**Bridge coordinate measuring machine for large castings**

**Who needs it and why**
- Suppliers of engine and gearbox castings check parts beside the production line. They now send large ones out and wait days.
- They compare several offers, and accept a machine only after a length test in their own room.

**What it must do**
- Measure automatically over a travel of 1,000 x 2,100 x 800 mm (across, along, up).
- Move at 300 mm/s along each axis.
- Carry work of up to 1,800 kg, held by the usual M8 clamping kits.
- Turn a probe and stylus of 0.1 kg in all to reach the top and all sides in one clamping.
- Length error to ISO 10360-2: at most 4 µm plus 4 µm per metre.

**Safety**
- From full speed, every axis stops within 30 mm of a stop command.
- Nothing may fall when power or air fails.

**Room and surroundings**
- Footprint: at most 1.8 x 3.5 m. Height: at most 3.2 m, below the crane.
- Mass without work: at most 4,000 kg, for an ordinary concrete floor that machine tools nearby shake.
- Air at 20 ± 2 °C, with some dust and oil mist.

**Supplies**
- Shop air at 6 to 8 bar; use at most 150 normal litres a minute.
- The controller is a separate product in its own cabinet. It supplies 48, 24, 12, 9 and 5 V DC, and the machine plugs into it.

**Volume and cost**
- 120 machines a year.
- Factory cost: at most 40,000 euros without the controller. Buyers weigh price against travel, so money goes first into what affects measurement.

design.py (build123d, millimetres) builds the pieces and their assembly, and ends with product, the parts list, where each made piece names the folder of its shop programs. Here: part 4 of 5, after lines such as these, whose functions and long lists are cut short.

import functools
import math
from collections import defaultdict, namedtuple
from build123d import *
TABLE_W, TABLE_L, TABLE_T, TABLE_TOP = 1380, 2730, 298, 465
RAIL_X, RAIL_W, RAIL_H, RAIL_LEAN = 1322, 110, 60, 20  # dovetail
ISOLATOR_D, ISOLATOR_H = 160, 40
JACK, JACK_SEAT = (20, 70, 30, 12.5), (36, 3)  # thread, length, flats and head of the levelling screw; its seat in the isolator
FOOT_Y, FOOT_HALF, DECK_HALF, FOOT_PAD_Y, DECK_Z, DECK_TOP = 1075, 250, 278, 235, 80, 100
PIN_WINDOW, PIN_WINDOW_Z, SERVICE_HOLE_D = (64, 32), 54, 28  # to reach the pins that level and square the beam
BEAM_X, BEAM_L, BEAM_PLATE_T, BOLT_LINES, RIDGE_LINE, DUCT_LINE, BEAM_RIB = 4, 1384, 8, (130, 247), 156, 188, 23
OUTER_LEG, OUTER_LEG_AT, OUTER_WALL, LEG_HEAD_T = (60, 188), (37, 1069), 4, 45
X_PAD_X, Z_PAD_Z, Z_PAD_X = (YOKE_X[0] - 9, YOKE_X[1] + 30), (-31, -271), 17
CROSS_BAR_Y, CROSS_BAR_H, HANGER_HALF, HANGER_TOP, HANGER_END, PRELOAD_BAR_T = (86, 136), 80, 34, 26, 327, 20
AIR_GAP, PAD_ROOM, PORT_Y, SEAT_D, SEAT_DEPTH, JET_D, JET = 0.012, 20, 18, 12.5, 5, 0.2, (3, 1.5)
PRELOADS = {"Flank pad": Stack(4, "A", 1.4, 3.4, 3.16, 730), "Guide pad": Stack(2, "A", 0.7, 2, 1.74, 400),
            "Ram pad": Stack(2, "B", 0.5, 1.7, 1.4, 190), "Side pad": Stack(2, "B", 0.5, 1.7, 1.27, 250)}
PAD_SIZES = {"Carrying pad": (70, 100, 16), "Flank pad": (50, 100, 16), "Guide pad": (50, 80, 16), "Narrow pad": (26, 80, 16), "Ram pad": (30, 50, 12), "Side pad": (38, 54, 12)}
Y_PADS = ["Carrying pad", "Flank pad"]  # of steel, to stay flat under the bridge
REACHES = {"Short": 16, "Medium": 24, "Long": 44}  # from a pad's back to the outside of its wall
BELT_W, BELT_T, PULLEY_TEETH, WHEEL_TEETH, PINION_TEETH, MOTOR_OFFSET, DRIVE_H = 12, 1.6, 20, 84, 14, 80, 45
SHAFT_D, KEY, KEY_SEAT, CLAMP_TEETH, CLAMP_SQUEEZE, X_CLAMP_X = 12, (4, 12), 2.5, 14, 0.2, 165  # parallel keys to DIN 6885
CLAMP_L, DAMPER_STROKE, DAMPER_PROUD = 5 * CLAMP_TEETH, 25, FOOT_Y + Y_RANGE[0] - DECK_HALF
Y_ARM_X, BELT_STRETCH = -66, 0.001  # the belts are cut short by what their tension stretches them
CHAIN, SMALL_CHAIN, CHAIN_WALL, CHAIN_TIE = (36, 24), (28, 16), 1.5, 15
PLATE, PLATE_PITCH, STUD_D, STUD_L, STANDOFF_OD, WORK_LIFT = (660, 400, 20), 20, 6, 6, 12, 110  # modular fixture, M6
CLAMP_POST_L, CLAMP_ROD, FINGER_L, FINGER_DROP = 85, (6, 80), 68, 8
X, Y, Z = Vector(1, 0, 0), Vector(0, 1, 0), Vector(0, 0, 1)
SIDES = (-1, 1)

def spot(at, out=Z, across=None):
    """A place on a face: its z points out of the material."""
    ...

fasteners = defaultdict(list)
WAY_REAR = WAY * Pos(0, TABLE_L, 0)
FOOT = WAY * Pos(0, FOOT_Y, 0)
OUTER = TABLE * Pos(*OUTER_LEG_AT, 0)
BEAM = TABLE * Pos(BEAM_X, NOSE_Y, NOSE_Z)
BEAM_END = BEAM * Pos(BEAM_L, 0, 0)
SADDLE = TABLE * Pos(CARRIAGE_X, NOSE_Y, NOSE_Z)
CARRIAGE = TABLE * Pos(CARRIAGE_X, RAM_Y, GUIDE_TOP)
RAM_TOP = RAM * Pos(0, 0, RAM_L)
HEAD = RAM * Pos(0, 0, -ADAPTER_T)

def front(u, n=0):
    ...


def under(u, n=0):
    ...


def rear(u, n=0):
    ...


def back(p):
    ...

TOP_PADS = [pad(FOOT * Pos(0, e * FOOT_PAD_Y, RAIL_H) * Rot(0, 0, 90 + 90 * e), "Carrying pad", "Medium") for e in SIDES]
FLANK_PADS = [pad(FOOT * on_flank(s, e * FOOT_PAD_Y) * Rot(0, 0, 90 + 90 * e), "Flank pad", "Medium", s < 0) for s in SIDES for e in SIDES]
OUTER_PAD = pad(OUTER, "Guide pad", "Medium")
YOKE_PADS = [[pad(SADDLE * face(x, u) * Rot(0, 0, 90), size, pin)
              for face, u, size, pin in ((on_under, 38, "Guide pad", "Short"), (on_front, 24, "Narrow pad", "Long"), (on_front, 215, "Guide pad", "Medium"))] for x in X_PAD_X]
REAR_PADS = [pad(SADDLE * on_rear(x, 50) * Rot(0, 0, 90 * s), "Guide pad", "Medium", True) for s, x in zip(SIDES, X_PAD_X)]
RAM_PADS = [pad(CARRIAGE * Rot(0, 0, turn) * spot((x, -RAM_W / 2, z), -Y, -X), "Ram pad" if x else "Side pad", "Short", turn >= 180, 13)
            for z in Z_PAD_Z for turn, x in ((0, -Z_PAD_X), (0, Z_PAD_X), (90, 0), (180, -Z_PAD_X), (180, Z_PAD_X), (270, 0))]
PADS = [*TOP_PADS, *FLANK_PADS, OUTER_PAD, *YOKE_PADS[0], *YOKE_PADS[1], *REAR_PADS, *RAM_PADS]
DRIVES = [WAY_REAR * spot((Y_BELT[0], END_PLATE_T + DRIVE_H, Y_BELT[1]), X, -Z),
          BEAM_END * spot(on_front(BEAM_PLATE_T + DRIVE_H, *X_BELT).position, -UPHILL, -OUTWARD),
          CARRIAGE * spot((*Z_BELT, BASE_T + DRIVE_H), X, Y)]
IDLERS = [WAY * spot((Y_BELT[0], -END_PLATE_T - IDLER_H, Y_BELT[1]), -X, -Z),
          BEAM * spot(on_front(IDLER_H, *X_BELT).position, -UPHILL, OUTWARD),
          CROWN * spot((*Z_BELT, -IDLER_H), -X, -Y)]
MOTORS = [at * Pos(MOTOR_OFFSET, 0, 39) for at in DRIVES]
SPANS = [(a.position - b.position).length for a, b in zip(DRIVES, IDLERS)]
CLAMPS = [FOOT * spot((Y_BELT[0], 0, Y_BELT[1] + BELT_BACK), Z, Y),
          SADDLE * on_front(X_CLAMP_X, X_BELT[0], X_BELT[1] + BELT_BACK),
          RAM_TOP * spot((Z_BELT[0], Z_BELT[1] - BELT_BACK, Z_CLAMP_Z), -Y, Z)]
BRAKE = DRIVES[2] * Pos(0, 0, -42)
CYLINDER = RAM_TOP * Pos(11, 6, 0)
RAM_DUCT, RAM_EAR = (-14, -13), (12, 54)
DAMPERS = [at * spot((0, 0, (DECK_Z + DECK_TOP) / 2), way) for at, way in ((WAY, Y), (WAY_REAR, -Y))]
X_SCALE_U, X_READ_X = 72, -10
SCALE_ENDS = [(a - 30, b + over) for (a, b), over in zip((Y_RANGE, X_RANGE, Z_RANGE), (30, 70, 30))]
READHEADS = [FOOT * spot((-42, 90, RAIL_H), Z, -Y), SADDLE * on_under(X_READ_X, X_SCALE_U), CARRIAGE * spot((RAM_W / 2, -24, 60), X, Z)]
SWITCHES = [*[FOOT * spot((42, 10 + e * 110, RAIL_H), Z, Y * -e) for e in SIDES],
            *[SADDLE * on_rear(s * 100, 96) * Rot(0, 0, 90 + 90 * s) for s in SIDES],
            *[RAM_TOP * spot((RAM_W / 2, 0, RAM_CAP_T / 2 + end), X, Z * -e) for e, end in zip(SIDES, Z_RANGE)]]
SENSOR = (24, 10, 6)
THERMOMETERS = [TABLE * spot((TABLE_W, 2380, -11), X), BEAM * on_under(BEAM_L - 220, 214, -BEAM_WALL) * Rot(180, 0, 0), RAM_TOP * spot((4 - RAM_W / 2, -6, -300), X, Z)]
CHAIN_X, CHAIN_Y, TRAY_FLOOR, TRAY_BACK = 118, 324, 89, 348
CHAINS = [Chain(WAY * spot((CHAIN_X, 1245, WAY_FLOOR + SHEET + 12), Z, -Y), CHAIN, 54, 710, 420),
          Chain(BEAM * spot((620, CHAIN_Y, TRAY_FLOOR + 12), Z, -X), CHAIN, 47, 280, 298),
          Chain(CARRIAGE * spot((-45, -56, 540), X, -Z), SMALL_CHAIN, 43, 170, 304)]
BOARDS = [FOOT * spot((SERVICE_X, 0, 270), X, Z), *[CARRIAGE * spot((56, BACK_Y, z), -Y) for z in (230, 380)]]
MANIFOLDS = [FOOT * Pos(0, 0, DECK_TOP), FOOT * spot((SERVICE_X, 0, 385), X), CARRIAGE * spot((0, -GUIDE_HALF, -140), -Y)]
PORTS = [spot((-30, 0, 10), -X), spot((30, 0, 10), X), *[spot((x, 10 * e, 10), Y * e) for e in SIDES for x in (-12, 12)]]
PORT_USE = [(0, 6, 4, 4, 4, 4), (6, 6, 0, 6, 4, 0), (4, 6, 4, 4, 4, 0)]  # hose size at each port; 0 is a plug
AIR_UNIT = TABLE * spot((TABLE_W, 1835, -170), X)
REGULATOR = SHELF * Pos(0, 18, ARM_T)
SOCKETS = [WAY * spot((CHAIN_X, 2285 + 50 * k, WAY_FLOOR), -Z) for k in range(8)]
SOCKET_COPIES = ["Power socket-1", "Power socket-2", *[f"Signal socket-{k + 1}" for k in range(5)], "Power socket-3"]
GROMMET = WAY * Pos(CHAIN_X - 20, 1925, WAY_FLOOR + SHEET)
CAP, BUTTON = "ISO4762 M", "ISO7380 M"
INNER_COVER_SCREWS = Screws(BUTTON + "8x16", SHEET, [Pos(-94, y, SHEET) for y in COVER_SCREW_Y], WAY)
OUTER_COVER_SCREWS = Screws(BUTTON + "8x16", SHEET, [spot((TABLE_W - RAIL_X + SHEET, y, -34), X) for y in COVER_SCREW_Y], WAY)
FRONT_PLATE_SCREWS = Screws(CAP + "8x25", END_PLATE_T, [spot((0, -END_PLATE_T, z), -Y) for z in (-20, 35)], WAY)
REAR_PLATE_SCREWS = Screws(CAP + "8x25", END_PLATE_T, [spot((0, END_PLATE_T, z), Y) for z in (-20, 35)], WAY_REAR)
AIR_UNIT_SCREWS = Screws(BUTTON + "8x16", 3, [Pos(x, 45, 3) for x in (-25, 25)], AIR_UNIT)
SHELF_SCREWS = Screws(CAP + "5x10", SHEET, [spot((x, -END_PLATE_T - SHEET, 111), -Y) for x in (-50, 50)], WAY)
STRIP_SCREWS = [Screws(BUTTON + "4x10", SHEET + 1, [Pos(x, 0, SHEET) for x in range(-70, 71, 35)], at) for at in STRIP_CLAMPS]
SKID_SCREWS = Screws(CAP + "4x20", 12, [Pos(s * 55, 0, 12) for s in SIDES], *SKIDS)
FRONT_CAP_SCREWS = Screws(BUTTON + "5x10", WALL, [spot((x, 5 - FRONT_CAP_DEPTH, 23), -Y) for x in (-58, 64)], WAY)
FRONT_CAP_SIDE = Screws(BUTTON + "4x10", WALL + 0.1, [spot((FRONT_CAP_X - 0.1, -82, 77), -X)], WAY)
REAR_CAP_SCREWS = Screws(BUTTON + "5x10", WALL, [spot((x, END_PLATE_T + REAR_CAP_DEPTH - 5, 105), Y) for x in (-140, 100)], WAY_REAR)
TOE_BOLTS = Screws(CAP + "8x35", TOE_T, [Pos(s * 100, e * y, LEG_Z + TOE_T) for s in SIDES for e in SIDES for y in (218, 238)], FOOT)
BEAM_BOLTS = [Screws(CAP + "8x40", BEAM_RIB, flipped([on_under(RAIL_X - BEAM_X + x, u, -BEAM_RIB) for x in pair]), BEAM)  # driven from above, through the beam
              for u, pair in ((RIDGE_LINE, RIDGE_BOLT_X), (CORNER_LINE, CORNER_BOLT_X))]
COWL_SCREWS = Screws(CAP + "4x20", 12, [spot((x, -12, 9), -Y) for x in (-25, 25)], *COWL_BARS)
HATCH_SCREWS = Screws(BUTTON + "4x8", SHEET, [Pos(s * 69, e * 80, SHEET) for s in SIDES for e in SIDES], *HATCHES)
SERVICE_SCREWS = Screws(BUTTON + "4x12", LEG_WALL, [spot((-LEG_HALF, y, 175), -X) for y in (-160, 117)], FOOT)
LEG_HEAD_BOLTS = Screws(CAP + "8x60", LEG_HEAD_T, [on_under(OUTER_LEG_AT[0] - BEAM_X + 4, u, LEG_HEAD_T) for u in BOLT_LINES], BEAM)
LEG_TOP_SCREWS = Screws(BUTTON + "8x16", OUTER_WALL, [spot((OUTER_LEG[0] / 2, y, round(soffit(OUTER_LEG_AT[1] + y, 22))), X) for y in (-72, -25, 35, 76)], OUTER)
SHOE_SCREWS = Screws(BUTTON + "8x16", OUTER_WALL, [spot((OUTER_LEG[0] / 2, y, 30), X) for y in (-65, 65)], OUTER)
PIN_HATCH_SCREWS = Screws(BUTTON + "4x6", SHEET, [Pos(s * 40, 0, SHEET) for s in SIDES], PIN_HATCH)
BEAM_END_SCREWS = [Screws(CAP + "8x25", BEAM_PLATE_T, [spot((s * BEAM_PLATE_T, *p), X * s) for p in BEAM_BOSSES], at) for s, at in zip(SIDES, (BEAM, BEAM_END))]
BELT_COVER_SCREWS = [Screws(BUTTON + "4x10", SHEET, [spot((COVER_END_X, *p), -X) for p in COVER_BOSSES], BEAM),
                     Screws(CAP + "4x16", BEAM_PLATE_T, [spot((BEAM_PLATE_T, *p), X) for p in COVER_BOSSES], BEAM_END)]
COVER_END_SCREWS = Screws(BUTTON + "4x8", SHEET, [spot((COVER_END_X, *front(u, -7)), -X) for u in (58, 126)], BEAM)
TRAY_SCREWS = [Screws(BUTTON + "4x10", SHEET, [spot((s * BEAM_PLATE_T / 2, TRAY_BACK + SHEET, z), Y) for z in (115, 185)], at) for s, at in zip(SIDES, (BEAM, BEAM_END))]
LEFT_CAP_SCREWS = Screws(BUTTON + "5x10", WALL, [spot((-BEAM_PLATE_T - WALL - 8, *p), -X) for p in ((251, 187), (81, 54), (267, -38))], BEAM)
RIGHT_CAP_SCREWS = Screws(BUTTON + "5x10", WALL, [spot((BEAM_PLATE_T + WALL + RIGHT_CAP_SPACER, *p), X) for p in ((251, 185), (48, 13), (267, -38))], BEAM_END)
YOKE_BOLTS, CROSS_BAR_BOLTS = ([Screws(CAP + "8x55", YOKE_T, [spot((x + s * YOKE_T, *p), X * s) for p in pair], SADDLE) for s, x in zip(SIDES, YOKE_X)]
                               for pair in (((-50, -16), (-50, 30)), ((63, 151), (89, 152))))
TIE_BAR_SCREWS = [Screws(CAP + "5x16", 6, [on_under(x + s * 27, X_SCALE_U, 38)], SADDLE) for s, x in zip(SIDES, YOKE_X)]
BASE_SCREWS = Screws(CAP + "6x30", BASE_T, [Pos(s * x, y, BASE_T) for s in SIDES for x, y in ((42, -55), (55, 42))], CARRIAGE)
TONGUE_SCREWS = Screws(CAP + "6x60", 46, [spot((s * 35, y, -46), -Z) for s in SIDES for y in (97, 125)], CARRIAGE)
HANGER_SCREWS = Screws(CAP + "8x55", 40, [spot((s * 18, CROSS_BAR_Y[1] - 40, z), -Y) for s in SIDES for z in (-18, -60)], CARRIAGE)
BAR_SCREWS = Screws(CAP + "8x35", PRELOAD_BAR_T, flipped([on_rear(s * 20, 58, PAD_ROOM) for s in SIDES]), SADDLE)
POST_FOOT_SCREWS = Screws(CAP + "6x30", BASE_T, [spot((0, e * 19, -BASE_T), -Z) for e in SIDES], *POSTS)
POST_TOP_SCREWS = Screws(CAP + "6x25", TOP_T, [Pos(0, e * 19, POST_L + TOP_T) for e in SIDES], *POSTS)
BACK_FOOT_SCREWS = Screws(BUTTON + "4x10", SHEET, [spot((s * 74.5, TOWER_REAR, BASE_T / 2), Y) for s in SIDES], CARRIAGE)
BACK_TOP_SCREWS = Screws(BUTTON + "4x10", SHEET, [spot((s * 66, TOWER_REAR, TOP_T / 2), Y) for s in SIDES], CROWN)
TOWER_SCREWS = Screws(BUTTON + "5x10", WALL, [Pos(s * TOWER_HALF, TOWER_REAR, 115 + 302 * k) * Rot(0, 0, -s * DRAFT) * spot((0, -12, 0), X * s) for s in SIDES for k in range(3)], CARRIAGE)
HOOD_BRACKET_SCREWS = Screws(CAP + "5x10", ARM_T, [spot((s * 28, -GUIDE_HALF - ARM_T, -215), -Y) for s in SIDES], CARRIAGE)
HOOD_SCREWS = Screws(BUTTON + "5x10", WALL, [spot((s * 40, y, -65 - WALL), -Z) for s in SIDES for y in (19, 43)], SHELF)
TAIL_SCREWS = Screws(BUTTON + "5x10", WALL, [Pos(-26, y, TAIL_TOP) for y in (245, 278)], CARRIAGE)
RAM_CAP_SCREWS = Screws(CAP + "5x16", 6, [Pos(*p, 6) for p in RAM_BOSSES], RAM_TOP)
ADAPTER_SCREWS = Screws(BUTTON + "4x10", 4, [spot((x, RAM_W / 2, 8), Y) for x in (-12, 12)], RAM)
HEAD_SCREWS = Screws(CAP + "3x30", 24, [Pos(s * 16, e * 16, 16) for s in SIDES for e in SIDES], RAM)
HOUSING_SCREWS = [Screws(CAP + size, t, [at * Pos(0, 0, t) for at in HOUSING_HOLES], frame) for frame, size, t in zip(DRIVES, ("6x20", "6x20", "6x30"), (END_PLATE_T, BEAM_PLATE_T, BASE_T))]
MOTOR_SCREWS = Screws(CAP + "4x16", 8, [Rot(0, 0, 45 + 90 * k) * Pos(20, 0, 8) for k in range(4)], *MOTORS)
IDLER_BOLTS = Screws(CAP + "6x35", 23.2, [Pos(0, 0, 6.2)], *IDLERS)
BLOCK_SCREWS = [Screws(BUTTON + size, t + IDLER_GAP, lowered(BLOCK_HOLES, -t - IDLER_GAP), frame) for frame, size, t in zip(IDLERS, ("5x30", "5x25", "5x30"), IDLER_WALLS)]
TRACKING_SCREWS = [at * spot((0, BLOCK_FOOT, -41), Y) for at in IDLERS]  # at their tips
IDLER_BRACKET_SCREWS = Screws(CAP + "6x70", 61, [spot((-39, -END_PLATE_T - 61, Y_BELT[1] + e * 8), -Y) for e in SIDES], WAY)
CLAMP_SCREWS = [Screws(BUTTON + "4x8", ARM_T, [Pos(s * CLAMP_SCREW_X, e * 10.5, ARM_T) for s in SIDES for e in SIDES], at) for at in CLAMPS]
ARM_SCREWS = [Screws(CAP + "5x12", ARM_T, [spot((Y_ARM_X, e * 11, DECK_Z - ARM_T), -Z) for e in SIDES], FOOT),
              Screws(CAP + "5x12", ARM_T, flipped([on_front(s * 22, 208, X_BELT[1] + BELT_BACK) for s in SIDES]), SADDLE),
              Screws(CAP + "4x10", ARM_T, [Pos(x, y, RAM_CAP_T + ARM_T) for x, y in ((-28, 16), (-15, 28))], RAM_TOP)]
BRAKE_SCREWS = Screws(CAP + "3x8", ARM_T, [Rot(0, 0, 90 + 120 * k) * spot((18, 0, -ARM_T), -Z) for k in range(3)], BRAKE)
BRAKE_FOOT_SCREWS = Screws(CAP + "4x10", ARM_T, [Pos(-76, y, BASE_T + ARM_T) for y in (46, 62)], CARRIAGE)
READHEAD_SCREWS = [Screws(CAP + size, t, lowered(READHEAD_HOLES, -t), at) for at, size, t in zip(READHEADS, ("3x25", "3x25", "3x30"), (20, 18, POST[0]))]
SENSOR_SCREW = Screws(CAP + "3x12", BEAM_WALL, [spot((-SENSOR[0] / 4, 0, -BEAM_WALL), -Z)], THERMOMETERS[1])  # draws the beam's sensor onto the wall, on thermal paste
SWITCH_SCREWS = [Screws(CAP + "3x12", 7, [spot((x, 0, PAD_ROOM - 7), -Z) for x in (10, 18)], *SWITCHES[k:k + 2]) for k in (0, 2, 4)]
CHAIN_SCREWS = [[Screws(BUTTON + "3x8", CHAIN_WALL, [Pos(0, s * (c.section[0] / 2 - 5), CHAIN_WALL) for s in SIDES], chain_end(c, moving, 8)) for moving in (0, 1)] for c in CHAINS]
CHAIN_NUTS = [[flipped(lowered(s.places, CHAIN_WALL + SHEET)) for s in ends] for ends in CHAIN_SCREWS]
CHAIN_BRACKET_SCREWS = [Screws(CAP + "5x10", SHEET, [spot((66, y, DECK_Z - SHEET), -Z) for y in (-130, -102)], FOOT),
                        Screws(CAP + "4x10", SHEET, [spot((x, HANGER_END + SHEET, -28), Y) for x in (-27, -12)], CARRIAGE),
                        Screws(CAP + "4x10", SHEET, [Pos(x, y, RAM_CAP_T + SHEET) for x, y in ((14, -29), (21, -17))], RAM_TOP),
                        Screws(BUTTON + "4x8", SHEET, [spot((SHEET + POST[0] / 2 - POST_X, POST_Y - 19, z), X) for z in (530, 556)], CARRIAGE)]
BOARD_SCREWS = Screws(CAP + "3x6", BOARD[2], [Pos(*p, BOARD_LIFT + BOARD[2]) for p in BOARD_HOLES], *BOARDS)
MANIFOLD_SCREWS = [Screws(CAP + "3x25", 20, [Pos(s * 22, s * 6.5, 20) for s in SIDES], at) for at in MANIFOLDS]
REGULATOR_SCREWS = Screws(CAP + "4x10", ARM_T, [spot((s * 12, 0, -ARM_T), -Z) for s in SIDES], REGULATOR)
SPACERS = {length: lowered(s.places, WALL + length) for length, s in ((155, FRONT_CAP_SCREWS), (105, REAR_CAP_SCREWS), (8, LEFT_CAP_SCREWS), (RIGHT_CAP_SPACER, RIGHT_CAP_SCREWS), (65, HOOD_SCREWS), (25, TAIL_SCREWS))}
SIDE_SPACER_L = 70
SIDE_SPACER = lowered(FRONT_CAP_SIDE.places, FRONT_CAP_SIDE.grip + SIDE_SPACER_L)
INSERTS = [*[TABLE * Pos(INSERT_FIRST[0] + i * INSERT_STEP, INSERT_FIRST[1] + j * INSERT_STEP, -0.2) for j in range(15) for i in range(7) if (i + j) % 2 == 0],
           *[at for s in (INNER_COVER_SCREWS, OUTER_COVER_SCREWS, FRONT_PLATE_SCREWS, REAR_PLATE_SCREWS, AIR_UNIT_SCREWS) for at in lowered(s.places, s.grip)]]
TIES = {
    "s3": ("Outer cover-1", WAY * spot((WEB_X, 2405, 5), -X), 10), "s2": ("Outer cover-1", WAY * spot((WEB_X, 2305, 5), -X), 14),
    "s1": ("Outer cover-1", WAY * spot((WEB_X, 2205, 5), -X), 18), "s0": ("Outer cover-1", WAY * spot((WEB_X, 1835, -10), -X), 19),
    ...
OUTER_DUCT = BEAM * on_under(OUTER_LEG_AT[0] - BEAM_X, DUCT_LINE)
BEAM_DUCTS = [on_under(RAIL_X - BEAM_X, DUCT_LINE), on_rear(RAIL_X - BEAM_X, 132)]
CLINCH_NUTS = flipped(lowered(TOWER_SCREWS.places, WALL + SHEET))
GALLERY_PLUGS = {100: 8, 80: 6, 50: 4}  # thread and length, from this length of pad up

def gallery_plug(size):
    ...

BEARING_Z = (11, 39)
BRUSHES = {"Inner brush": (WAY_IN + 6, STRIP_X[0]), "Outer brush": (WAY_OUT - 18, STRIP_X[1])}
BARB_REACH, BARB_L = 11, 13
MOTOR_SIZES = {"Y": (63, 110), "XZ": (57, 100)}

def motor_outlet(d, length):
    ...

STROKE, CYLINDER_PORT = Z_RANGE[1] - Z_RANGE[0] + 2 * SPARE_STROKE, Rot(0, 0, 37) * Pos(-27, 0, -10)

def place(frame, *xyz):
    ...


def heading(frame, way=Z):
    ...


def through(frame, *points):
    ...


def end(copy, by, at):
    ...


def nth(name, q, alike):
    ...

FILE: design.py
# The last pad of each hose line has an elbow, with its blind side this way.
LAST_PADS = [*[(q, Y * e) for q, e in zip(FLANK_PADS, 2 * SIDES)], (OUTER_PAD, -X), (YOKE_PADS[1][2], Z), (REAR_PADS[1], Z), (RAM_PADS[11], -Y)]
BANJO_TURNS = [*[(q, 90) for q in FLANK_PADS], (OUTER_PAD, 45), (YOKE_PADS[0][0], 45), (YOKE_PADS[1][0], -45)]


def banjo_kind(q):
    return f"{q.pin} {'elbow' if any(r is q for r, _ in LAST_PADS) else 'banjo'}"


def banjo_of(q):
    return nth(banjo_kind(q), q, lambda r: banjo_kind(r) == banjo_kind(q))


def banjo_at(q):
    at = back(q) * Pos(0, PORT_Y) * Rot(0, 0, sum(turn for r, turn in BANJO_TURNS if r is q))
    return at * Rot(0, 0, 180 * any(r is q and blind.dot(Vector(heading(at, X))) > 0 for r, blind in LAST_PADS))


def barb_at(q, toward):
    barbs = [banjo_at(q) * spot((s * BARB_REACH, 0, REACHES[q.pin] + 5), X * s) for s in SIDES]
    return max(barbs, key=lambda at: Vector(heading(at)).dot(toward))


def barb(q, toward):
    return end(banjo_of(q), "fitting", barb_at(q, toward))


def ports(hose):
    return [(m, k) for m, use in enumerate(PORT_USE) for k, size in enumerate(use) if size == hose]


def port(m, k):
    hose = PORT_USE[m][k]
    return end(f"Hose barb {hose}-{ports(hose).index((m, k)) + 1}", "fitting", MANIFOLDS[m] * PORTS[k] * Pos(0, 0, BARB_L))


def onward(q):
    return -Vector(heading(q.at, X))


CUT_LENGTHS = {
    "Xscale>s3": 110, "Zscale>s3": 160, "probe>s2": 110, "Yscale>s2": 160, "Xpower>s1": 110, "Zpower>s1": 160, "air>s0": 205, "s3>s2": 101, "s2>s1": 101, "s1>s0": 374,
    "s0>s": 298, "s>y0": 287, "y1>leg1": 200, "leg1>leg2": 520, "leg2>beam": 370, "beam>t1": 285, "t1>t2": 301, "t2>x0": 296, "leg1>YJ1": 225, "leg1>leg_in": 325,
    "leg_out>leg2": 465, "to_outer>leg2": 390, "Yread>deck": 145, "Ylimit1>deck": 105, "Ylimit2>deck": 105, "deck>leg3": 125, "foot_in>leg3": 110, "leg3>YJ2": 245,
    "leg3>YJ3": 245, "leg3>YJ4": 245, "leg3>to_foot": 295, "beam>Xmotor": 130, "beam>outer_pad": 2345, "x1>tail": 140, "tail>fork": 40, "fork>lane": 120, "lane>r0": 55,
    "r0>r1": 145, "r1>r2": 165, "fork>Zmotor": 110, "fork>brake": 185, "fork>yoke3": 255, "yoke3>carriage_in": 170, "fork>l0": 195, "l0>l1": 207, "l1>l2": 146,
    "l2>l3": 146, "l3>l4": 146, "l4>z0": 250, "regulator>l1": 340, "z1>duct": 120, "duct>cylinder": 57, "duct>head": 1290, "Xread>yoke1": 95, "yoke1>yoke2": 100,
    "yoke2>r1": 320, "Xlimit1>edge_r": 225, "Xlimit2>edge_r": 140, "edge_r>lane": 120, "Zread>r3": 30, "r3>across": 80, "Zlimit1>across": 60, "across>r2": 115,
    "Zlimit2>r4": 120, "r4>r5": 141, "r5>r6": 141, "r6>ZJ4": 170, "r1>XJ1": 184, "r1>XJ2": 180, "r1>XJ3": 170, "r1>XJ4": 160, "r2>ZJ1": 175, "r2>ZJ2": 175, "r2>ZJ3": 165,
    "a>plate": 270, "plate>Ymotor": 175, "Y front top": 220, "Y front left": 220, "Y front right": 255, "Y rear top": 220, "Y rear left": 220, "Y rear right": 255,
    "X left under": 290, "X left nose": 245, "X left slope": 210, "X right under": 290, "X right nose": 245, "X right slope": 210, "Z pad 2": 12, "Z pad 3": 95,
    "Z pad 4": 95, "Z pad 5": 12, "Z pad 6": 95, "Z pad 7": 295, "Z pad 8": 12, "Z pad 9": 95, "Z pad 10": 95, "Z pad 11": 12, "Z pad 12": 95, "a>edge_l": 130,
    "edge_l>b": 90, "X rear": 225, "Z pad 1": 95, "Balance feed": 140, "leg1>YJ5": 250, "beam>Xtemp": 180, "duct>Ztemp": 345, "r2>ZJ5": 160, "Granite sensor": 235,
}


def run(name, *stations):
    """Puts the cut length behind each end or hold."""
    named, out = [s for s in stations if isinstance(s, str)], []
    for s in stations:
        out.append(s)
        if s in named[:-1]:
            out.append(CUT_LENGTHS.get(name if len(named) == 2 and s == "a" else f"{s}>{named[named.index(s) + 1]}", 0))
    return out


def hose(name, after, a, b, points=()):
    return {"name": name, "after": after, "ends": {"a": a, "b": b}, "runs": [run(name, "a", *points, "b")], "cables": [{"kind": "PU hose 4x2.5", "d": 4, "from": "a", "to": "b"}]}


ON_FOOT, ON_CARRIAGE = "Y chain bracket-1", "@tie bar"  # the pads are piped on the bench


def pad_hoses():
    out = []
    for k, e in enumerate(SIDES):
        y, top, name = e * (FOOT_PAD_Y - PORT_Y), TOP_PADS[k], ("Y front", "Y rear")[k]
        left, right = ([(s * x, e * along, z) for x, along, z in ((85, 166, 100), (86, 162, 55), (88, 180, 23))] for s in SIDES)
        out += [hose(f"{name} top", ON_FOOT, port(0, 2 + 2 * k), barb(top, X), through(FOOT, (0, e * 100, 108), (30, y - e * 18, 106))),
                hose(f"{name} left", ON_FOOT, barb(top, -X), barb(FLANK_PADS[k], Y * -e), through(FOOT, (-50, y - e * 8, 107), *left)),
                hose(f"{name} right", ON_FOOT, port(0, 3 + 2 * k), barb(FLANK_PADS[2 + k], Y * -e), through(FOOT, (55, e * 120, 110), *right))]
    for k, s in enumerate(SIDES):
        x, (low, nose, high), name = X_PAD_X[k] - PORT_Y, YOKE_PADS[k], ("X left", "X right")[k]
        turn = [(-62, 68, -268), (-80, 80, -270)] if s < 0 else [(70, 76, -269)]
        out += [hose(f"{name} under", ON_CARRIAGE, port(2, 2 + k), barb(low, Y), through(CARRIAGE, (s * 50, -72, -195), (s * 76, -55, -248), (s * 78, 0, -259), (s * 64, 48, -263), *turn)),
                hose(f"{name} nose", ON_CARRIAGE, barb(low, -Y), barb(nose, -Z), through(SADDLE, (x, -68, -42), (x, -86, -20), (x, -86, 32), (x, -70, 52))),
                hose(f"{name} slope", ON_CARRIAGE, barb(nose, Z), barb(high, -Z), through(SADDLE, *[(x, *front(*at)) for at in ((56, 80), (88, 98), (148, 92), (186, 54))]))]
    for k, (a, b) in enumerate(zip(RAM_PADS, RAM_PADS[1:])):
        corner = {1: (1, -1), 2: (1, 1), 4: (-1, 1)}.get(k % 6)
        points = [(corner[0] * 63, corner[1] * 63, Z_PAD_Z[k // 6] - PORT_Y)] if corner else [(-66, -46, -90), (-66, -48, -230), (-56, -66, -282)] if k == 5 else []
        out.append(hose(f"Z pad {k + 2}", ON_CARRIAGE, barb(a, onward(a)), barb(b, -onward(b)), through(CARRIAGE, *points)))
    ridge = hose("X ridge", ON_CARRIAGE, barb(YOKE_PADS[0][2], Z), barb(REAR_PADS[0], Z))
    ridge.update(holds={"edge_l": tie("edge_l")}, runs=[run("X ridge", "a", *through(CARRIAGE, (-98, 174, -20), (-72, 182, -14), (-50, 200, 2)), "edge_l", *through(CARRIAGE, (-42, 278, 0), (-56, 294, -10)), "b")])
    return [*out, ridge,
            hose("X rear", ON_CARRIAGE, barb(REAR_PADS[0], -Z), barb(REAR_PADS[1], -Z), through(SADDLE, *[(s * 55, *rear(88, 45)) for s in SIDES])),
            hose("Z pad 1", ON_CARRIAGE, port(2, 4), barb(RAM_PADS[0], -X), through(CARRIAGE, (-30, -69, -88), (-46, -68, -64))),
            hose("Balance feed", ON_CARRIAGE, port(2, 0), end("Balance regulator-1", "fitting", REGULATOR * spot((-30, -8, 30), -X)), through(CARRIAGE, (-78, -100, -172)))]


def tie(name):
    _, at, bundle = TIES[name]
    return {"tie": f"Tie mount-{list(TIES).index(name) + 1}", "at": place(at, 0, 0, 4 + bundle / 2), "along": heading(at, X)}


def breakout(at):
    return {"at": place(at), "along": heading(at)}


SCALE_NETS = ["+5V", "GND", "A+", "A-", "B+", "B-", "REF+", "REF-", "LIM1", "LIM2", "TEMP"]
COLOURS = ["brown", "white", "green", "yellow", "blue", "red", "violet", "grey", "pink", "black", "orange"]


def signal_cable(kind, d, a, b, nets, supply=None):
    """supply: the section of the first two cores, where it is larger than the others'."""
    colours = [f"{colour} {supply} mm2" if supply and k < 2 else colour for k, colour in enumerate(COLOURS)]
    return {"kind": kind, "d": d, "from": a, "to": b, "cores": [[net, str(k + 1), str(k + 1), colours[k], 0.15 if k < 2 else 0.02] for k, net in enumerate(nets)]}


def motor_cables(a, b, amps, section=0.5, d=5):
    cores = [[f"{b} {net}", str(k + 1), str(k + 1), COLOURS[k], amps if k < 2 else 0.01] for k, net in enumerate(("M+", "M-", "TACHO+", "TACHO-"))]
    return [{"kind": f"2x{section} screened robot cable", "d": d, "from": a, "to": b, "cores": cores[:2]},
            {"kind": "2x0.25 screened twisted pair robot cable", "d": 3.9, "from": a, "to": b, "cores": cores[2:]}]


def plug(copy, housing, at):
    return end(copy, housing, at) | {"row": heading(at, X), "fitted_in_place": True}


def motor_plug(k, copy, size):
    return plug(copy, "Mini-Fit 2x2" if size == "Y" else "Micro-Fit 2x2", MOTORS[k] * motor_outlet(*MOTOR_SIZES[size]))


def socket_end(k):
    return plug(SOCKET_COPIES[k], "solder", SOCKETS[k] * spot((0, 0, -12), -Z)) | {"pitch": 2 if SOCKET_COPIES[k].startswith("Power") else 1.2}


def thermometer_lead(k):
    return end(f"Temperature sensor-{k + 1}", "lead", THERMOMETERS[k] * spot((SENSOR[0] / 2, 0, SENSOR[2] / 2), X))


def sensor_cable(a, b, net):
    return signal_cable("3x0.08 cable", 2.6, a, b, ["+5V", "GND", net])


def base_harnesses():
    return [{"name": "Y motor", "after": "Y belt-1", "ends": {"a": socket_end(7), "Ymotor": motor_plug(0, "Y motor-1", "Y")}, "cables": motor_cables("a", "Ymotor", 4, 0.75, 5.4),
             "runs": [run("Y motor", "a", *through(WAY_REAR, (CHAIN_X, -50, -5), (CHAIN_X, 15, -5), (80, 45, -30)), "plate", "Ymotor")], "holds": {"plate": tie("plate")}},
            {"name": "Granite sensor", "after": "Y belt-1", "ends": {"a": socket_end(6), "b": thermometer_lead(0)}, "cables": [sensor_cable("a", "b", "TEMP")],
             "runs": [run("Granite sensor", "a", "b")]}]


def main_harness():
    ends = {name: socket_end(k) for k, name in enumerate(("Xpower", "Zpower", "probe", "Yscale", "Xscale", "Zscale"))}
    ends |= {"Xmotor": motor_plug(1, "XZ motor-1", "XZ"), "Zmotor": motor_plug(2, "XZ motor-2", "XZ"), "brake": plug("Brake-1", "Micro-Fit 2", BRAKE * spot((6, -31, 20), X)),
             "head": end("Head body-1", "push-pull", HEAD), "air": end("Air unit-1", "fitting", AIR_UNIT * spot((90, 34, 39), Y)),
             "leg_in": port(1, 0), "leg_out": port(1, 1), "to_foot": port(1, 3), "to_outer": port(1, 4), "foot_in": port(0, 1), "carriage_in": port(2, 1), "outer_pad": barb(OUTER_PAD, X),
             "regulator": end("Balance regulator-1", "fitting", REGULATOR * spot((-30, 8, 14), -X)), "cylinder": end("Cylinder barrel-1", "fitting", CYLINDER * CYLINDER_PORT)}
    ends |= {"Xtemp": thermometer_lead(1), "Ztemp": thermometer_lead(2)}
    cables = [*motor_cables("Xpower", "Xmotor", 2.2), *motor_cables("Zpower", "Zmotor", 2.2), sensor_cable("Xtemp", "YJ5", "TEMP"), sensor_cable("Ztemp", "ZJ5", "TEMP") | {"kind": "3x0.08 robot cable"},
              {"kind": "2x0.25 robot cable", "d": 3.8, "from": "Zpower", "to": "brake", "cores": [["BRAKE+", "5", "1", "brown", 0.42], ["BRAKE-", "6", "2", "white", 0.42]]},
              {"kind": "probe head robot cable", "d": 4.6, "from": "probe", "to": "head", "amps": 0.5},
              *[{"kind": "PU hose 6x4", "d": 6, "from": a, "to": b} for a, b in (("air", "leg_in"), ("to_foot", "foot_in"), ("leg_out", "carriage_in"), ("regulator", "cylinder"))],
              {"kind": "PU hose 4x2.5", "d": 4, "from": "to_outer", "to": "outer_pad"}]
    for k, axis in enumerate("YXZ"):
        ends |= {f"{axis}J{j}": {"board": f"Junction board-{k + 1}", "ref": f"J{j}", "keyed": "labelled, and cut to reach one socket", "fitted_in_place": True} for j in range(1, 5 if axis == "X" else 6)}
        ends[f"{axis}read"] = end(f"Readhead-{k + 1}", "lead", READHEADS[k] * spot((22, 0, 14), X))
        cables += [signal_cable("9x0.14 + 2x0.25 screened robot cable", 5.9, f"{axis}scale", f"{axis}J1", SCALE_NETS, 0.25),
                   signal_cable("8x0.08 screened cable", 4.2, f"{axis}read", f"{axis}J2", SCALE_NETS[:8])]
        for e in (1, 2):
            ends[f"{axis}limit{e}"] = end(f"Limit switch-{2 * k + e}", "lead", SWITCHES[2 * k + e - 1] * spot((24, 0, 17), X))
            cables.append(sensor_cable(f"{axis}limit{e}", f"{axis}J{e + 2}", f"LIM{e}"))
    holds = {name: tie(name) for name in TIES if name not in ("edge_l", "plate")}
    holds |= {"beam": breakout(BEAM * BEAM_DUCTS[0] * spot((0, 0, -30), -Z)), "fork": breakout(CARRIAGE * spot((10, 235, HANGER_TOP + 12), -Y)),
              "lane": breakout(CARRIAGE * spot((61, 135, 25.5), -Y)), "duct": breakout(RAM_TOP * spot((*RAM_DUCT, 45), -Z))}
    holds["across"] = {"by": "tape", "on": "Right post-1", "at": place(CARRIAGE, 51.5, -2, 185), "along": [0, 0.35, 0.94]}
    duct_x = RAIL_X - BEAM_X
    ways = [("Xscale", "s3"), ("Zscale", "s3"), ("probe", "s2"), ("Yscale", "s2"), ("Xpower", "s1"), ("Zpower", "s1"),
            ("air", *through(GROMMET, (0, 0, 5)), "s0"), ("s3", "s2", "s1", "s0", "s", "y0"),
            ("y1", *through(FOOT, (116, -70, 72), (100, -45, 108), (92, -40, 150)), "leg1", "leg2", *through(FOOT, (40, -15, 858), (0, -8, 988)), "beam",
             *through(BEAM, (duct_x, 205, 60), (duct_x, 245, 96), (duct_x - 12, 295, 103)), "t1", "t2", "x0"),
            ("leg1", *through(FOOT, (30, -35, 290)), "YJ1"), ("leg1", *through(FOOT, (40, -10, 290)), "YJ5"), ("leg1", *through(FOOT, (40, -70, 320), (-60, -95, 380)), "leg_in"),
            ("leg_out", *through(FOOT, (-70, 90, 420), (60, 25, 545)), "leg2"), ("to_outer", *through(FOOT, (0, -8, 520)), "leg2"),
            ("Yread", "deck"), ("Ylimit1", "deck"), ("Ylimit2", "deck"), ("deck", *through(FOOT, (93, 18, 95)), "leg3"), ("foot_in", *through(FOOT, (85, 15, 116)), "leg3"),
            *[("leg3", *through(FOOT, (50, 20, 255)), f"YJ{j}") for j in (2, 3, 4)], ("leg3", *through(FOOT, (30, 45, 270), (-60, 25, 320)), "to_foot"),
            ("beam", *through(BEAM_END, (0, *front(145, -115))), "Xmotor"), ("beam", *through(BEAM, (duct_x - 40, *under(DUCT_LINE + 15, -60))), "Xtemp"),
            ("beam", *through(BEAM, (duct_x - 60, *under(DUCT_LINE, -70)), *[(x, *under(DUCT_LINE, -14)) for x in range(1100, 150, -150)], (60, *under(DUCT_LINE, -45))),
             *through(OUTER_DUCT, (0, 0, -8), (0, 0, LEG_HEAD_T + 5)), *through(OUTER, (0, 0, 500), (21, 42, 70)), "outer_pad"),
            ("x1", *through(CARRIAGE, (20, 357, -12), (28, 338, 28)), "tail", "fork", *through(CARRIAGE, (38, 188, 34)), "lane", "r0", *through(CARRIAGE, (62, 36, 48)), "r1", "r2"),
            ("fork", "Zmotor"), ("fork", *through(CARRIAGE, (-10, 200, 32), (-25, 165, 23), (-40, 120, 25)), "brake"),
            ("fork", *through(CARRIAGE, (50, 190, 26), (72, 140, -18), (76, 88, -30)), "yoke3", *through(CARRIAGE, (76, -10, -138), (72, -58, -140)), "carriage_in"),
            ("fork", *through(CARRIAGE, (-25, 195, 30), (-56, 150, 12)), "l0", *through(CARRIAGE, (-74, 20, -13), (-73, -30, -16), (-70, -45, 8)), "l1", "l2", "l3", "l4",
             *through(CARRIAGE, (-77, -44, 615), (-62, -58, 645), (-46, -72, 615)), "z0"),
            ("regulator", *through(CARRIAGE, (-66, -105, -205), (-70, -82, -150), (-73, -76, -60), (-70, -50, 8)), "l1"),
            ("z1", *through(RAM_TOP, (32, -49, 76), (-4, -21, 76)), "duct"), ("duct", "cylinder"), ("duct", *through(RAM_TOP, (-19, -8, 0), (-27, -6, -150)), "Ztemp"),
            ("duct", *through(RAM_TOP, (-17, -16, 0), (-14, -13, -450), (-14, -13, -900)), "head"),
            ("Xread", *through(SADDLE, (50, *under(X_SCALE_U - 6, 16))), "yoke1", *through(SADDLE, (78, -18, -4)), "yoke2", *through(CARRIAGE, (76, 24, -60), (70, 26, 8)), "r1"),
            ("Xlimit1", *through(SADDLE, (10, *rear(92, 14)), (42, *rear(60, 12)), (42, *rear(5, 14))), "edge_r"),
            ("Xlimit2", *through(SADDLE, (50, *rear(80, 14)), (42, *rear(5, 14))), "edge_r"), ("edge_r", *through(CARRIAGE, (44, 190, 18)), "lane"),
            ("Zread", "r3", "across"), ("Zlimit1", "across"), ("across", *through(CARRIAGE, (52, 14, 225)), "r2"),
            ("Zlimit2", *through(CARRIAGE, (55, 17, 845)), "r4", "r5", "r6", "ZJ4"),
            *[("r1", *through(CARRIAGE, (74, 26, 215)), f"XJ{j}") for j in (1, 2, 3, 4)], *[("r2", *through(CARRIAGE, (74, 26, 365)), f"ZJ{j}") for j in (1, 2, 3, 5)]]
    chains = [{"via": [f"{axis}0", round(c.fixed + c.moving + math.pi * c.radius + 2 * CHAIN_TIE), place(c.at, c.fixed + c.radius, 0, c.radius), f"{axis}1"], "chain": True} for axis, c in zip("yxz", CHAINS)]
    for name, step in (("yoke2", "Right yoke-1"), ("yoke3", "Right yoke-1"), ("s3", "Grommet-1"), ("outer_pad", banjo_of(OUTER_PAD))):
        (holds | ends)[name]["after"] = step  # done on the bench
    runs = [{"via": run("Main", *way), "cover": "ties"} if way[0] in ("s3", "y1") else run("Main", *way) for way in ways]
    return {"name": "Main", "after": "Chain nut-12", "ends": ends, "holds": holds, "runs": runs + chains, "cables": cables}


# ---------------------------------------------------------------- parts list and order of assembly
AL, PROFILE, SHEET_AL, CAST_AL = "aluminium 6061-T6", "aluminium 6063-T6", "aluminium 5052-H32", "aluminium A356"  # the foundry stabilises the castings (T71) before they are machined
STEEL, INOX, TURNING = "steel DC01", "stainless steel 304", "stainless steel 303"
GREY, WHITE, DARK, BLACK, ANODISED = "#b9bec6 paint", "#ececec plastic", "#2b2626 plastic", "#0c0c0c paint", "#101012 anodised"
MADE = {
    (TURNING, "stainless steel"): ["Table insert", "Lifting insert", "Idler stud", *Y_PADS],
    ("alloy steel 42CrMo4", "blackened steel"): ["Drive shaft", "Brake shaft"],  # bar bought quenched and tempered
    ("cast iron", "#1a1a1a paint"): ["Pedestal"],
    (STEEL, GREY): ["Inner cover", "Outer cover"],
    (STEEL, BLACK): ["Strip shelf", "Strip clamp"],
    (STEEL, "zinc steel"): ["Y chain bracket", "X chain bracket", "Z chain bracket", "Z chain anchor"],
    (INOX, "stainless steel"): ["Y belt arm", "X belt arm", "Z belt arm", "Brake bracket", "Hood bracket"],
    ("fabric", "black fabric"): ["Cover strip"],
    ("ABS", DARK): ["Front cap", "Rear cap", "Left cap", "Right cap", "Cowl bar", "Arch plate"],
    ("acetal (POM)", "black plastic"): ["Strip skid"],
    ("ABS", "#b9bec6 plastic"): ["Front cowl", "Rear cowl"],
    ("ABS", WHITE): ["Hood", "Tower cover", "Motor hood"],
    (CAST_AL, GREY): ["Drive leg"],
    (CAST_AL, BLACK): ["Foot"],
    (CAST_AL, "aluminium"): ["Ram guide"],
    (SHEET_AL, GREY): ["Hatch", "Pin hatch"],
    (SHEET_AL, BLACK): ["Chain tray"],
    (SHEET_AL, "#ececec paint"): ["Tower back"],
    (SHEET_AL, "aluminium"): ["Service plate", "Cover end"],
    (PROFILE, GREY): ["Outer leg"],
    (PROFILE, ANODISED): ["Beam", "Ram"],
    (PROFILE, "#d8d8d4 paint"): ["Belt cover"],
    (PROFILE, "aluminium"): ["Left post", "Right post"],
    (AL, GREY): ["Rear plate"],
    (AL, ANODISED): [*[size for size in PAD_SIZES if size not in Y_PADS], "Left yoke", "Right yoke", "Front plate", "Head adapter", "Right plate"],
    (AL, "aluminium"): ["Leg head", "Leg shoe", "Left plate", "Tie bar", "Preload bar", "Cross bar", "Hanger", "Tower base", "Tower top", "Ram cap", "Manifold", "Drive housing",
                        "Bearing spacer", "Drive pulley", "Pulley flange", "Reduction wheel", "Idler", "Idler block", "Z idler block", "Idler bracket", "Belt clamp"],
    ("tool steel O1", "steel"): ["Pad seat"],
    ("steel C45", "blackened steel"): [f"{kind} ball pin" for kind in REACHES],
    ("FR4", "green"): ["Junction board"],
}
HEAD_UNIT, Y_MOTOR, XZ_MOTOR = "indexing probe head with a gear motor in each axis, 5 degree steps, 12 V", "DC servo motor 48 V 150 W 0.46 Nm with tachometer", "DC servo motor 48 V 80 W 0.25 Nm with tachometer"
BRAKE_UNIT, BALANCE_UNIT = "spring-applied brake 2 Nm, opened with 24 V, held with 1.4 W", f"low-friction pneumatic cylinder 20 x {STROKE}"
DAMPER_UNIT = f"adjustable hydraulic shock absorber M14 x 1.5, {DAMPER_STROKE} stroke, 25 J, with return spring"
CLAMP_UNIT = "fixture tension clamp, a finger that slides on a rod"
BOUGHT = {  # what it is, finish, grams, material
    "Granite table": ("black granite table, grade 00, with dovetail, lapped by the stone works", "#262424 paint", None, "granite"),
    "Isolator": (f"elastomer machine isolator {ISOLATOR_D}, 30 kN, 7.5 kN/mm", "black rubber", 3300, "steel"),  # a front one bears 15 kN with a full table, 28 kN with all the work over it
    "Buffer": ("rubber buffer 20 x 20, M6", "black rubber", 14, "rubber"),
    "Damper body": (DAMPER_UNIT, "blackened steel", 80, "steel"), "Damper rod": (DAMPER_UNIT, "chrome", 7, "steel"),
    **{name: (f"self-adhesive strip brush {abs(root - tip)} wide, soft nylon, {TABLE_L} long", "black plastic", 3 * abs(root - tip), "PA6") for name, (root, tip) in BRUSHES.items()},
    "Hole plug": (f"push-in rubber blanking plug {SERVICE_HOLE_D}", "black rubber", 3, "rubber"),
    "Key": (f"parallel key DIN 6885 A {KEY[0]} x {KEY[0]} x {KEY[1]}", "steel", 1.4, "steel C45"), "Idler washer": ("washer M6, 14 across, NF E 25-513 M", "zinc steel", 1.1, "steel"),
    "Scale clamp": ("self-adhesive end clamp for tape scale", "black paint", 4, AL),
    "Temperature sensor": ("surface temperature sensor, to glue or screw on, calibrated to 0.1 K, open-collector pulses, 5 V 0.003 W", "aluminium", 4, AL),
    "Clinch nut": ("self-clinching nut M5", "zinc steel", 1.3, "steel"),
    **{f"{size} springs": (f"{s.discs} disc springs DIN 2093 {s.series} 12.5, {s.free} free, {s.newtons} N fitted", "blackened steel", 1, "spring steel") for size, s in PRELOADS.items()},
    "Jet": (f"jewel orifice {JET_D} in a brass carrier {JET[0]} x {JET[1]}", "brass", 0.08, "brass C360"),
    **{f"{kind} banjo": (f"extended banjo tee M5, {reach} stem, for 4 mm hose, with thread sealant", "brass", 5 + reach // 4, "brass C360") for kind, reach in REACHES.items()},
    **{f"{kind} elbow": (f"extended banjo elbow M5, {REACHES[kind]} stem, for 4 mm hose, with thread sealant", "brass", 4 + REACHES[kind] // 4, "brass C360") for kind in ("Short", "Medium")},
    **{f"Hose barb {d}": (f"hose barb M5 for {d} mm hose, with thread sealant", "brass", 3, "brass C360") for d in (4, 6)},
    "Port plug": ("blanking plug M5, with thread sealant", "brass", 2, "brass C360"),
    "Y motor": (Y_MOTOR, "black paint", 1690, "steel"), "Y motor shaft": (Y_MOTOR, "steel", 11, "steel"),
    "XZ motor": (XZ_MOTOR, "black paint", 1090, "steel"), "XZ motor shaft": (XZ_MOTOR, "steel", 11, "steel"),
    "Pinion": ("flanged timing pulley HTD 14-3M-09", "aluminium", 5, AL),
    "Short belt": ("toothed belt HTD 321-3M-09", "black rubber", 8, "rubber CR"),
    **{f"{axis} belt": (f"open-ended toothed belt HTD 5M-12, steel cord, cut {5 * round((2 * span / 5 + PULLEY_TEETH) / (1 + BELT_STRETCH))} long", "#e4e0d4 plastic", round(0.1 * span), "TPU") for axis, span in zip("YXZ", SPANS)},
    **{f"{axis} scale": (f"self-adhesive tape scale, 20 um pitch, {b - a} long", "brass", round(0.015 * (b - a)), "steel") for axis, (a, b) in zip("YXZ", SCALE_ENDS)},
    **{f"{axis} chain": (f"energy chain {c.section[0]} x {c.section[1]}, R {c.radius}", "black plastic", round(0.3 * (c.fixed + c.moving + 150)), "PA6") for axis, c in zip("YXZ", CHAINS)},
    "Brake": (BRAKE_UNIT, "blackened steel", 300, "steel"), "Brake hub": (BRAKE_UNIT, "steel", 25, "steel"),
    "Cylinder barrel": (BALANCE_UNIT, "stainless steel", 420, INOX), "Cylinder rod": (BALANCE_UNIT, "chrome", 390, INOX),
    "Floating joint": ("floating joint M8", "blackened steel", 60, "steel"),
    "Readhead": ("optical encoder readhead 0.1 um, 5 V 0.6 W", "#555a60 paint", 35, "zinc"),
    "Limit switch": ("Hall limit sensor 5 V 0.05 W", "#d8b020 plastic", 4, "PBT-GF30"),
    "Tie mount": ("self-adhesive tie mount 13 x 13", "black plastic", 0.3, "PA6"),
    "Grommet": ("push-in rubber grommet 20 x 16", "black rubber", 2, "rubber"),
    "Power socket": ("M12 power panel socket, 6 poles, 63 V 8 A, coded, solder cups", "nickel", 16, "brass C360"),
    "Signal socket": ("M12 panel socket, 12 poles, 30 V 1.5 A, coded, solder cups", "nickel", 14, "brass C360"), "Socket nut": ("panel nut M16 x 1.5", "nickel", 3, "brass C360"),
    "Air unit": ("air service unit G1/4, 0.01 um filter, 5 bar, with pressure switch, check valve and 0.5 l receiver", "#7c8288 paint", 1800, AL),
    "Balance regulator": ("precision pressure regulator with check valve, relieving, set to 2.45 bar", "#7c8288 paint", 140, AL),
    "Head body": (HEAD_UNIT, "#4a4a4e paint", 330, AL), "Head swivel": (HEAD_UNIT, "#4a4a4e paint", 480, AL), "Head wrist": (HEAD_UNIT, "#8a8a90 paint", 90, AL),
    "Touch probe": ("touch trigger probe, M8", "stainless steel", 22, INOX), "Stylus": ("stylus M2 x 25, 3 mm ruby", "stainless steel", 1, INOX),
    **{f"Spacer M5x{length}": (f"hexagon spacer M5 x {length}, male-female", "zinc steel", round(0.42 * length), "steel") for length in SPACERS},
    "Side spacer": (f"hexagon spacer M4 x {SIDE_SPACER_L}, male-female", "zinc steel", 8, "steel"), "Board spacer": ("hexagon spacer M3 x 8, male-female", "brass", 1.5, "brass C360"),
    "Fixture plate": (f"fixture plate {PLATE[0]} x {PLATE[1]}, M6 holes at {PLATE_PITCH}", "#38343a paint", 13200, AL),
    "Fixture post": (f"fixture post {STANDOFF_OD} x {WORK_LIFT}", "black paint", 33, AL), "Clamp post": (f"fixture post {STANDOFF_OD} x {CLAMP_POST_L}", "black paint", 25, AL),
    "Fixture clamp": (CLAMP_UNIT, "stainless steel", 27, INOX), "Clamp finger": (CLAMP_UNIT, "#b0484c anodised", 8, AL),
    "Cylinder head": ("cylinder head, the work being measured", "aluminium", 19000, CAST_AL),
}
STANDARD = {"Levelling screw": f"ISO4017 M{JACK[0]}x{JACK[1]}", "Levelling nut": "ISO4035 M20", "Anti-tip bolt": "ISO4017 M16x180", "Anti-tip nut": "ISO4035 M16", "Lock nut": "ISO4035 M10x0.75",
            "Dowel": "ISO2338 8x20", "Limit magnet": "MAGNET 8x12", "Hub screw": "ISO4026 M4x5", "Pinion screw": "ISO4026 M3x4", "Tracking screw": "ISO4026 M5x16", "Damper nut": "ISO4035 M14x1.5",
            **{f"Gallery plug M{d}": f"ISO4026 M{d}x{d}" for d in GALLERY_PLUGS.values()},  # set in thread sealant
            "Chain nut": "ISO10511 M3", "Strip nut": "ISO4032 M4", "Spacer nut": "ISO4035 M5", "Rod nut": "ISO4035 M8", "Board standoff": "STANDOFF M3x10",
            **{f"Bearing {size} {ring}": f"BEARING {size}" for size in (6001, 6801) for ring in ("inner", "outer")}}
PROPS, GRANITE_DENSITY = ("Fixture plate", "Fixture post", "Clamp post", "Fixture clamp", "Clamp finger", "Cylinder head"), 0.0027
SHAFT_BEARINGS = [at * Pos(0, 0, z) for at in DRIVES for z in BEARING_Z]
IDLER_BEARINGS = [at * Pos(0, 0, z) for at in IDLERS for z in (-5, 0)]
bodies, joins = defaultdict(list, table=[]), []


def screw_name(size):
    return f"{'Cap' if size.startswith(CAP) else 'Button'} screw {size.split()[1]}"

def parts_list(shapes):
    pieces = {name: {"folder": name.lower().replace(" ", "_"), "material": material, "finish": finish} for (material, finish), names in MADE.items() for name in names}
    pieces |= {name: {"bought": what, "finish": finish, "grams": grams or round(shapes[name].volume * GRANITE_DENSITY, -3), "material": material} for name, (what, finish, grams, material) in BOUGHT.items()}
    for name, entry in pieces.items():
        if threads := [{"male": b.kind == "male", "d": b.d, "pitch": b.pitch, "from": place(b.at), "to": place(b.at, 0, 0, -b.depth)} for b in shapes[name].bores if b.pitch]:
            entry["threads"] = threads
        if name in PROPS:
            entry["prop"] = True
        if name.endswith(" chain"):
            entry["flexible"] = True
        if name in BRUSHES:
            entry["flexible"] = True
    return pieces | {name: {"bought": what} for name, what in STANDARD.items()} | {screw_name(size): {"bought": size, "finish": "blackened steel"} for size in fasteners}


def copies(name, first, last=None):
    return [f"{name}-{k}" for k in range(first, (last or first) + 1)]


def put(body, names, way=Z, travel=30, joined=None, **more):
    """One step; joined names the copy that they are joined to, and how."""
    names = [names] if isinstance(names, str) else names
    bodies[body] += [name for name in names if name[0] != "@"]
    joins.extend([name, *joined] for name in names if joined)
    return [{"put": names, **(more or {"from": list(way), "travel": travel})}]


def put_each(body, name, places, travel, first=1, joined=None):
    """Copies that go in along their own axes, one step for each direction."""
    ways = defaultdict(list)
    for k, at in enumerate(places):
        ways[tuple(v + 0 for v in heading(at))].append(f"{name}-{first + k}")
    return [step for way, names in ways.items() for step in put(body, names, way, travel, joined)]


def screw(body, *joints, more=0):
    return [step for s in joints for step in put_each(body, screw_name(s.size), s.places, s.length + 1 + more, s.first + 1)]


def aside(name, steps, way=Z, travel=30, **more):
    return [{"group": name, "steps": steps}, *put("table", "@" + name, way, travel, **more)]


def stick_ties(body, *hosts):
    return [step for k, (host, at, _) in enumerate(TIES.values()) if host in hosts for step in put(body, f"Tie mount-{k + 1}", heading(at), 6, (host, "glue"))]


def lock_pins(body, pads):
    from_below = {id(q): {"path": [heading(q.at, Z * 16), [0, 0, -60]]} for q in RAM_PADS[9:11]}  # in front of the tie bar
    return [step for q in pads for step in put(body, nth("Lock nut", q, bool), heading(q.at), 16, **from_below.get(id(q), {}))]


def lock_sprung_pins(body, pads):
    return lock_pins(body, [q for q in pads if q.sprung])


def fit_pads(body, pads):
    steps = []
    for q in pads:
        out, name, jet = Vector(heading(q.at)), nth(q.size, q, lambda r: r.size == q.size), 2 * [id(r) for r in PADS].index(id(q))
        sideways = Vector(heading(q.at, Y if any(q is r for r in RAM_PADS[6:]) else -Y))
        springs = put(body, nth(f"{q.size} springs", q, lambda r: r.sprung and r.size == q.size), out, 8) if q.sprung else []
        bearing = [*put(body, name), *put(body, nth(f"Gallery plug M{gallery_plug(q.size)}", q, lambda r: gallery_plug(r.size) == gallery_plug(q.size)), heading(q.at, Y), 8),
                   *put(body, copies("Jet", jet + 1, jet + 2), -out, 5, (name, "glue")), *springs, *put(body, nth("Pad seat", q, bool), out, 8, None if q.sprung else (name, "glue"))]
        steps += [*put(body, nth(f"{q.pin} ball pin", q, lambda r: r.pin == q.pin), out, q.reach + 5), *lock_pins(body, [q] * (not q.sprung)),
                  *aside(name, bearing, path=[list(out * -3.5), list(sideways * 110)]), *put(body, banjo_of(q), out, q.reach + 6)]
    return steps


def fit_manifold(body, m):
    fittings = [step for k, hose in enumerate(PORT_USE[m])
                for step in put(body, f"{f'Hose barb {hose}' if hose else 'Port plug'}-{ports(hose).index((m, k)) + 1}", heading(MANIFOLDS[m] * PORTS[k]), 6)]
    return [*aside(f"manifold {m + 1}", [*put(body, f"Manifold-{m + 1}"), *fittings], heading(MANIFOLDS[m])), *screw(body, MANIFOLD_SCREWS[m])]


def fit_bearing(outer_body, inner_body, size, k, way, travel, seat, shaft):
    outer, inner = (f"Bearing {size} {ring}-{k}" for ring in ("outer", "inner"))
    bodies[outer_body].append(outer)
    bodies[inner_body].append(inner)
    joins.extend([[outer, seat, "press"], [inner, shaft, "press"]])
    return [{"put": [outer, inner], "from": list(way), "travel": travel}]


MOTOR_COPIES = [("Y motor-1", "Y motor shaft-1"), ("XZ motor-1", "XZ motor shaft-1"), ("XZ motor-2", "XZ motor shaft-2")]


def fit_flanges(body, wheel, axis, first):
    return [step for j, s in enumerate(SIDES, first) for step in put(body, f"Pulley flange-{j}", axis * s, 15, (wheel, "press"))]


def fit_drive(body, k):
    n, axis, up, turning, rotor = k + 1, Vector(heading(DRIVES[k])), heading(DRIVES[k], Y), f"{'YXZ'[k]} pulley", f"{'YXZ'[k]} rotor"
    spindle, (motor, motor_shaft), housing = ("Drive shaft-1", "Drive shaft-2", "Brake shaft-1")[k], MOTOR_COPIES[k], f"Drive housing-{k + 1}"
    bodies[rotor].append(motor_shaft)
    bodies[body].append(motor)
    pulley = [*put(turning, f"Drive pulley-{n}"), *fit_flanges(turning, f"Drive pulley-{n}", axis, 2 * n - 1)]
    # The first bearing is pressed onto the bare shaft, and with it into the housing by its outer ring; the second by both rings at once, with the shaft's end on the anvil.
    first = [*put(turning, spindle), *fit_bearing(body, turning, 6001, 2 * n - 1, -axis, 55, housing, spindle)]
    return aside(f"drive {n}", [
        *put(body, housing), *aside(f"spindle {n}", first, axis, 80), *put(body, f"Bearing spacer-{n}", axis, 50),
        *fit_bearing(body, turning, 6001, 2 * n, axis, 30, housing, spindle), *put(turning, copies("Key", 2 * n - 1, 2 * n + (k == 2)), up, 8),
        *aside(f"pulley {n}", pulley, -axis, 55),
        {"put": [motor, motor_shaft], "from": list(-axis), "travel": 35}, *put_each(body, screw_name(MOTOR_SCREWS.size), MOTOR_SCREWS.places[4 * k:4 * n], 17, MOTOR_SCREWS.first + 4 * k + 1),
        *put(rotor, f"Pinion-{n}", axis), *put(rotor, f"Pinion screw-{n}", up, 8), *put(turning, f"Reduction wheel-{n}", axis), *put(turning, copies("Hub screw", 2 * n - 1, 2 * n), up, 10),
        *put(body, f"Short belt-{n}", in_place="wound")], up, 60)


def fit_idler(body, k):
    n, axis, wheel, stud = k + 1, Vector(heading(IDLERS[k])), f"{'YXZ'[k]} idler", f"Idler stud-{k + 1}"
    bearings = [step for j in (2 * n - 1, 2 * n) for step in fit_bearing(wheel, body, 6801, j, axis, 16, f"Idler-{n}", stud)]
    return [*put(body, f"Tracking screw-{n}", heading(TRACKING_SCREWS[k]), 20),
            *aside(f"idler {n}", [*put(body, ("Idler block-1", "Idler block-2", "Z idler block-1")[k]), *put(body, stud, axis),
                                  *aside(wheel, [*put(wheel, f"Idler-{n}"), *bearings, *fit_flanges(wheel, f"Idler-{n}", axis, 2 * n + 5)], axis),
                                  *put(body, f"Idler washer-{n}", axis), *put(body, f"{screw_name(IDLER_BOLTS.size)}-{IDLER_BOLTS.first + n}", axis, 32)], heading(IDLERS[k], -Y)),
            *screw(body, BLOCK_SCREWS[k])]


DAMPER_RODS = ["front damper", "rear damper"]


def fit_damper(k):
    bodies[DAMPER_RODS[k]].append(f"Damper rod-{k + 1}")
    return [{"put": [f"Damper body-{k + 1}", f"Damper rod-{k + 1}"], "from": heading(DAMPERS[k], -Z), "travel": 50}, *put("table", f"Damper nut-{k + 1}", heading(DAMPERS[k], -Z), 75)]


def close_clamp(body, k, sideways):
    """Once its belt is threaded."""
    return [*put(body, f"Belt clamp-{k + 1}", path=[heading(CLAMPS[k], Z * -2.5), list(sideways * 40)]), *screw(body, CLAMP_SCREWS[k])]


def fit_boards(body, first, last):
    way = heading(BOARDS[first - 1])
    return [*put(body, copies("Junction board", first, last), way),
            *put(body, copies(screw_name(BOARD_SCREWS.size), BOARD_SCREWS.first + 4 * first - 3, BOARD_SCREWS.first + 4 * last), way, 7)]


def fit_switches(body, k):
    return [*put(body, copies("Limit switch", 2 * k + 1, 2 * k + 2), heading(SWITCHES[2 * k], -Z), 10), *screw(body, SWITCH_SCREWS[k])]


def fit_readhead(body, k):
    return [*put(body, f"Readhead-{k + 1}", heading(READHEADS[k], -Z), 10), *screw(body, READHEAD_SCREWS[k])]


def chain_nuts(k, moving):
    return copies("Chain nut", 4 * k + 2 * moving + 1, 4 * k + 2 * moving + 2)


def chain_screws(k, moving):
    s = CHAIN_SCREWS[k][moving]
    return copies(screw_name(s.size), s.first + 1, s.first + 2)


def bolt_chain(body, k, moving):
    return [*screw(body, CHAIN_SCREWS[k][moving]), *put(body, chain_nuts(k, moving), heading(CHAIN_NUTS[k][moving][0]), 6)]


def fit_spacers(body, length):
    return put_each(body, f"Spacer M5x{length}", SPACERS[length], 9)
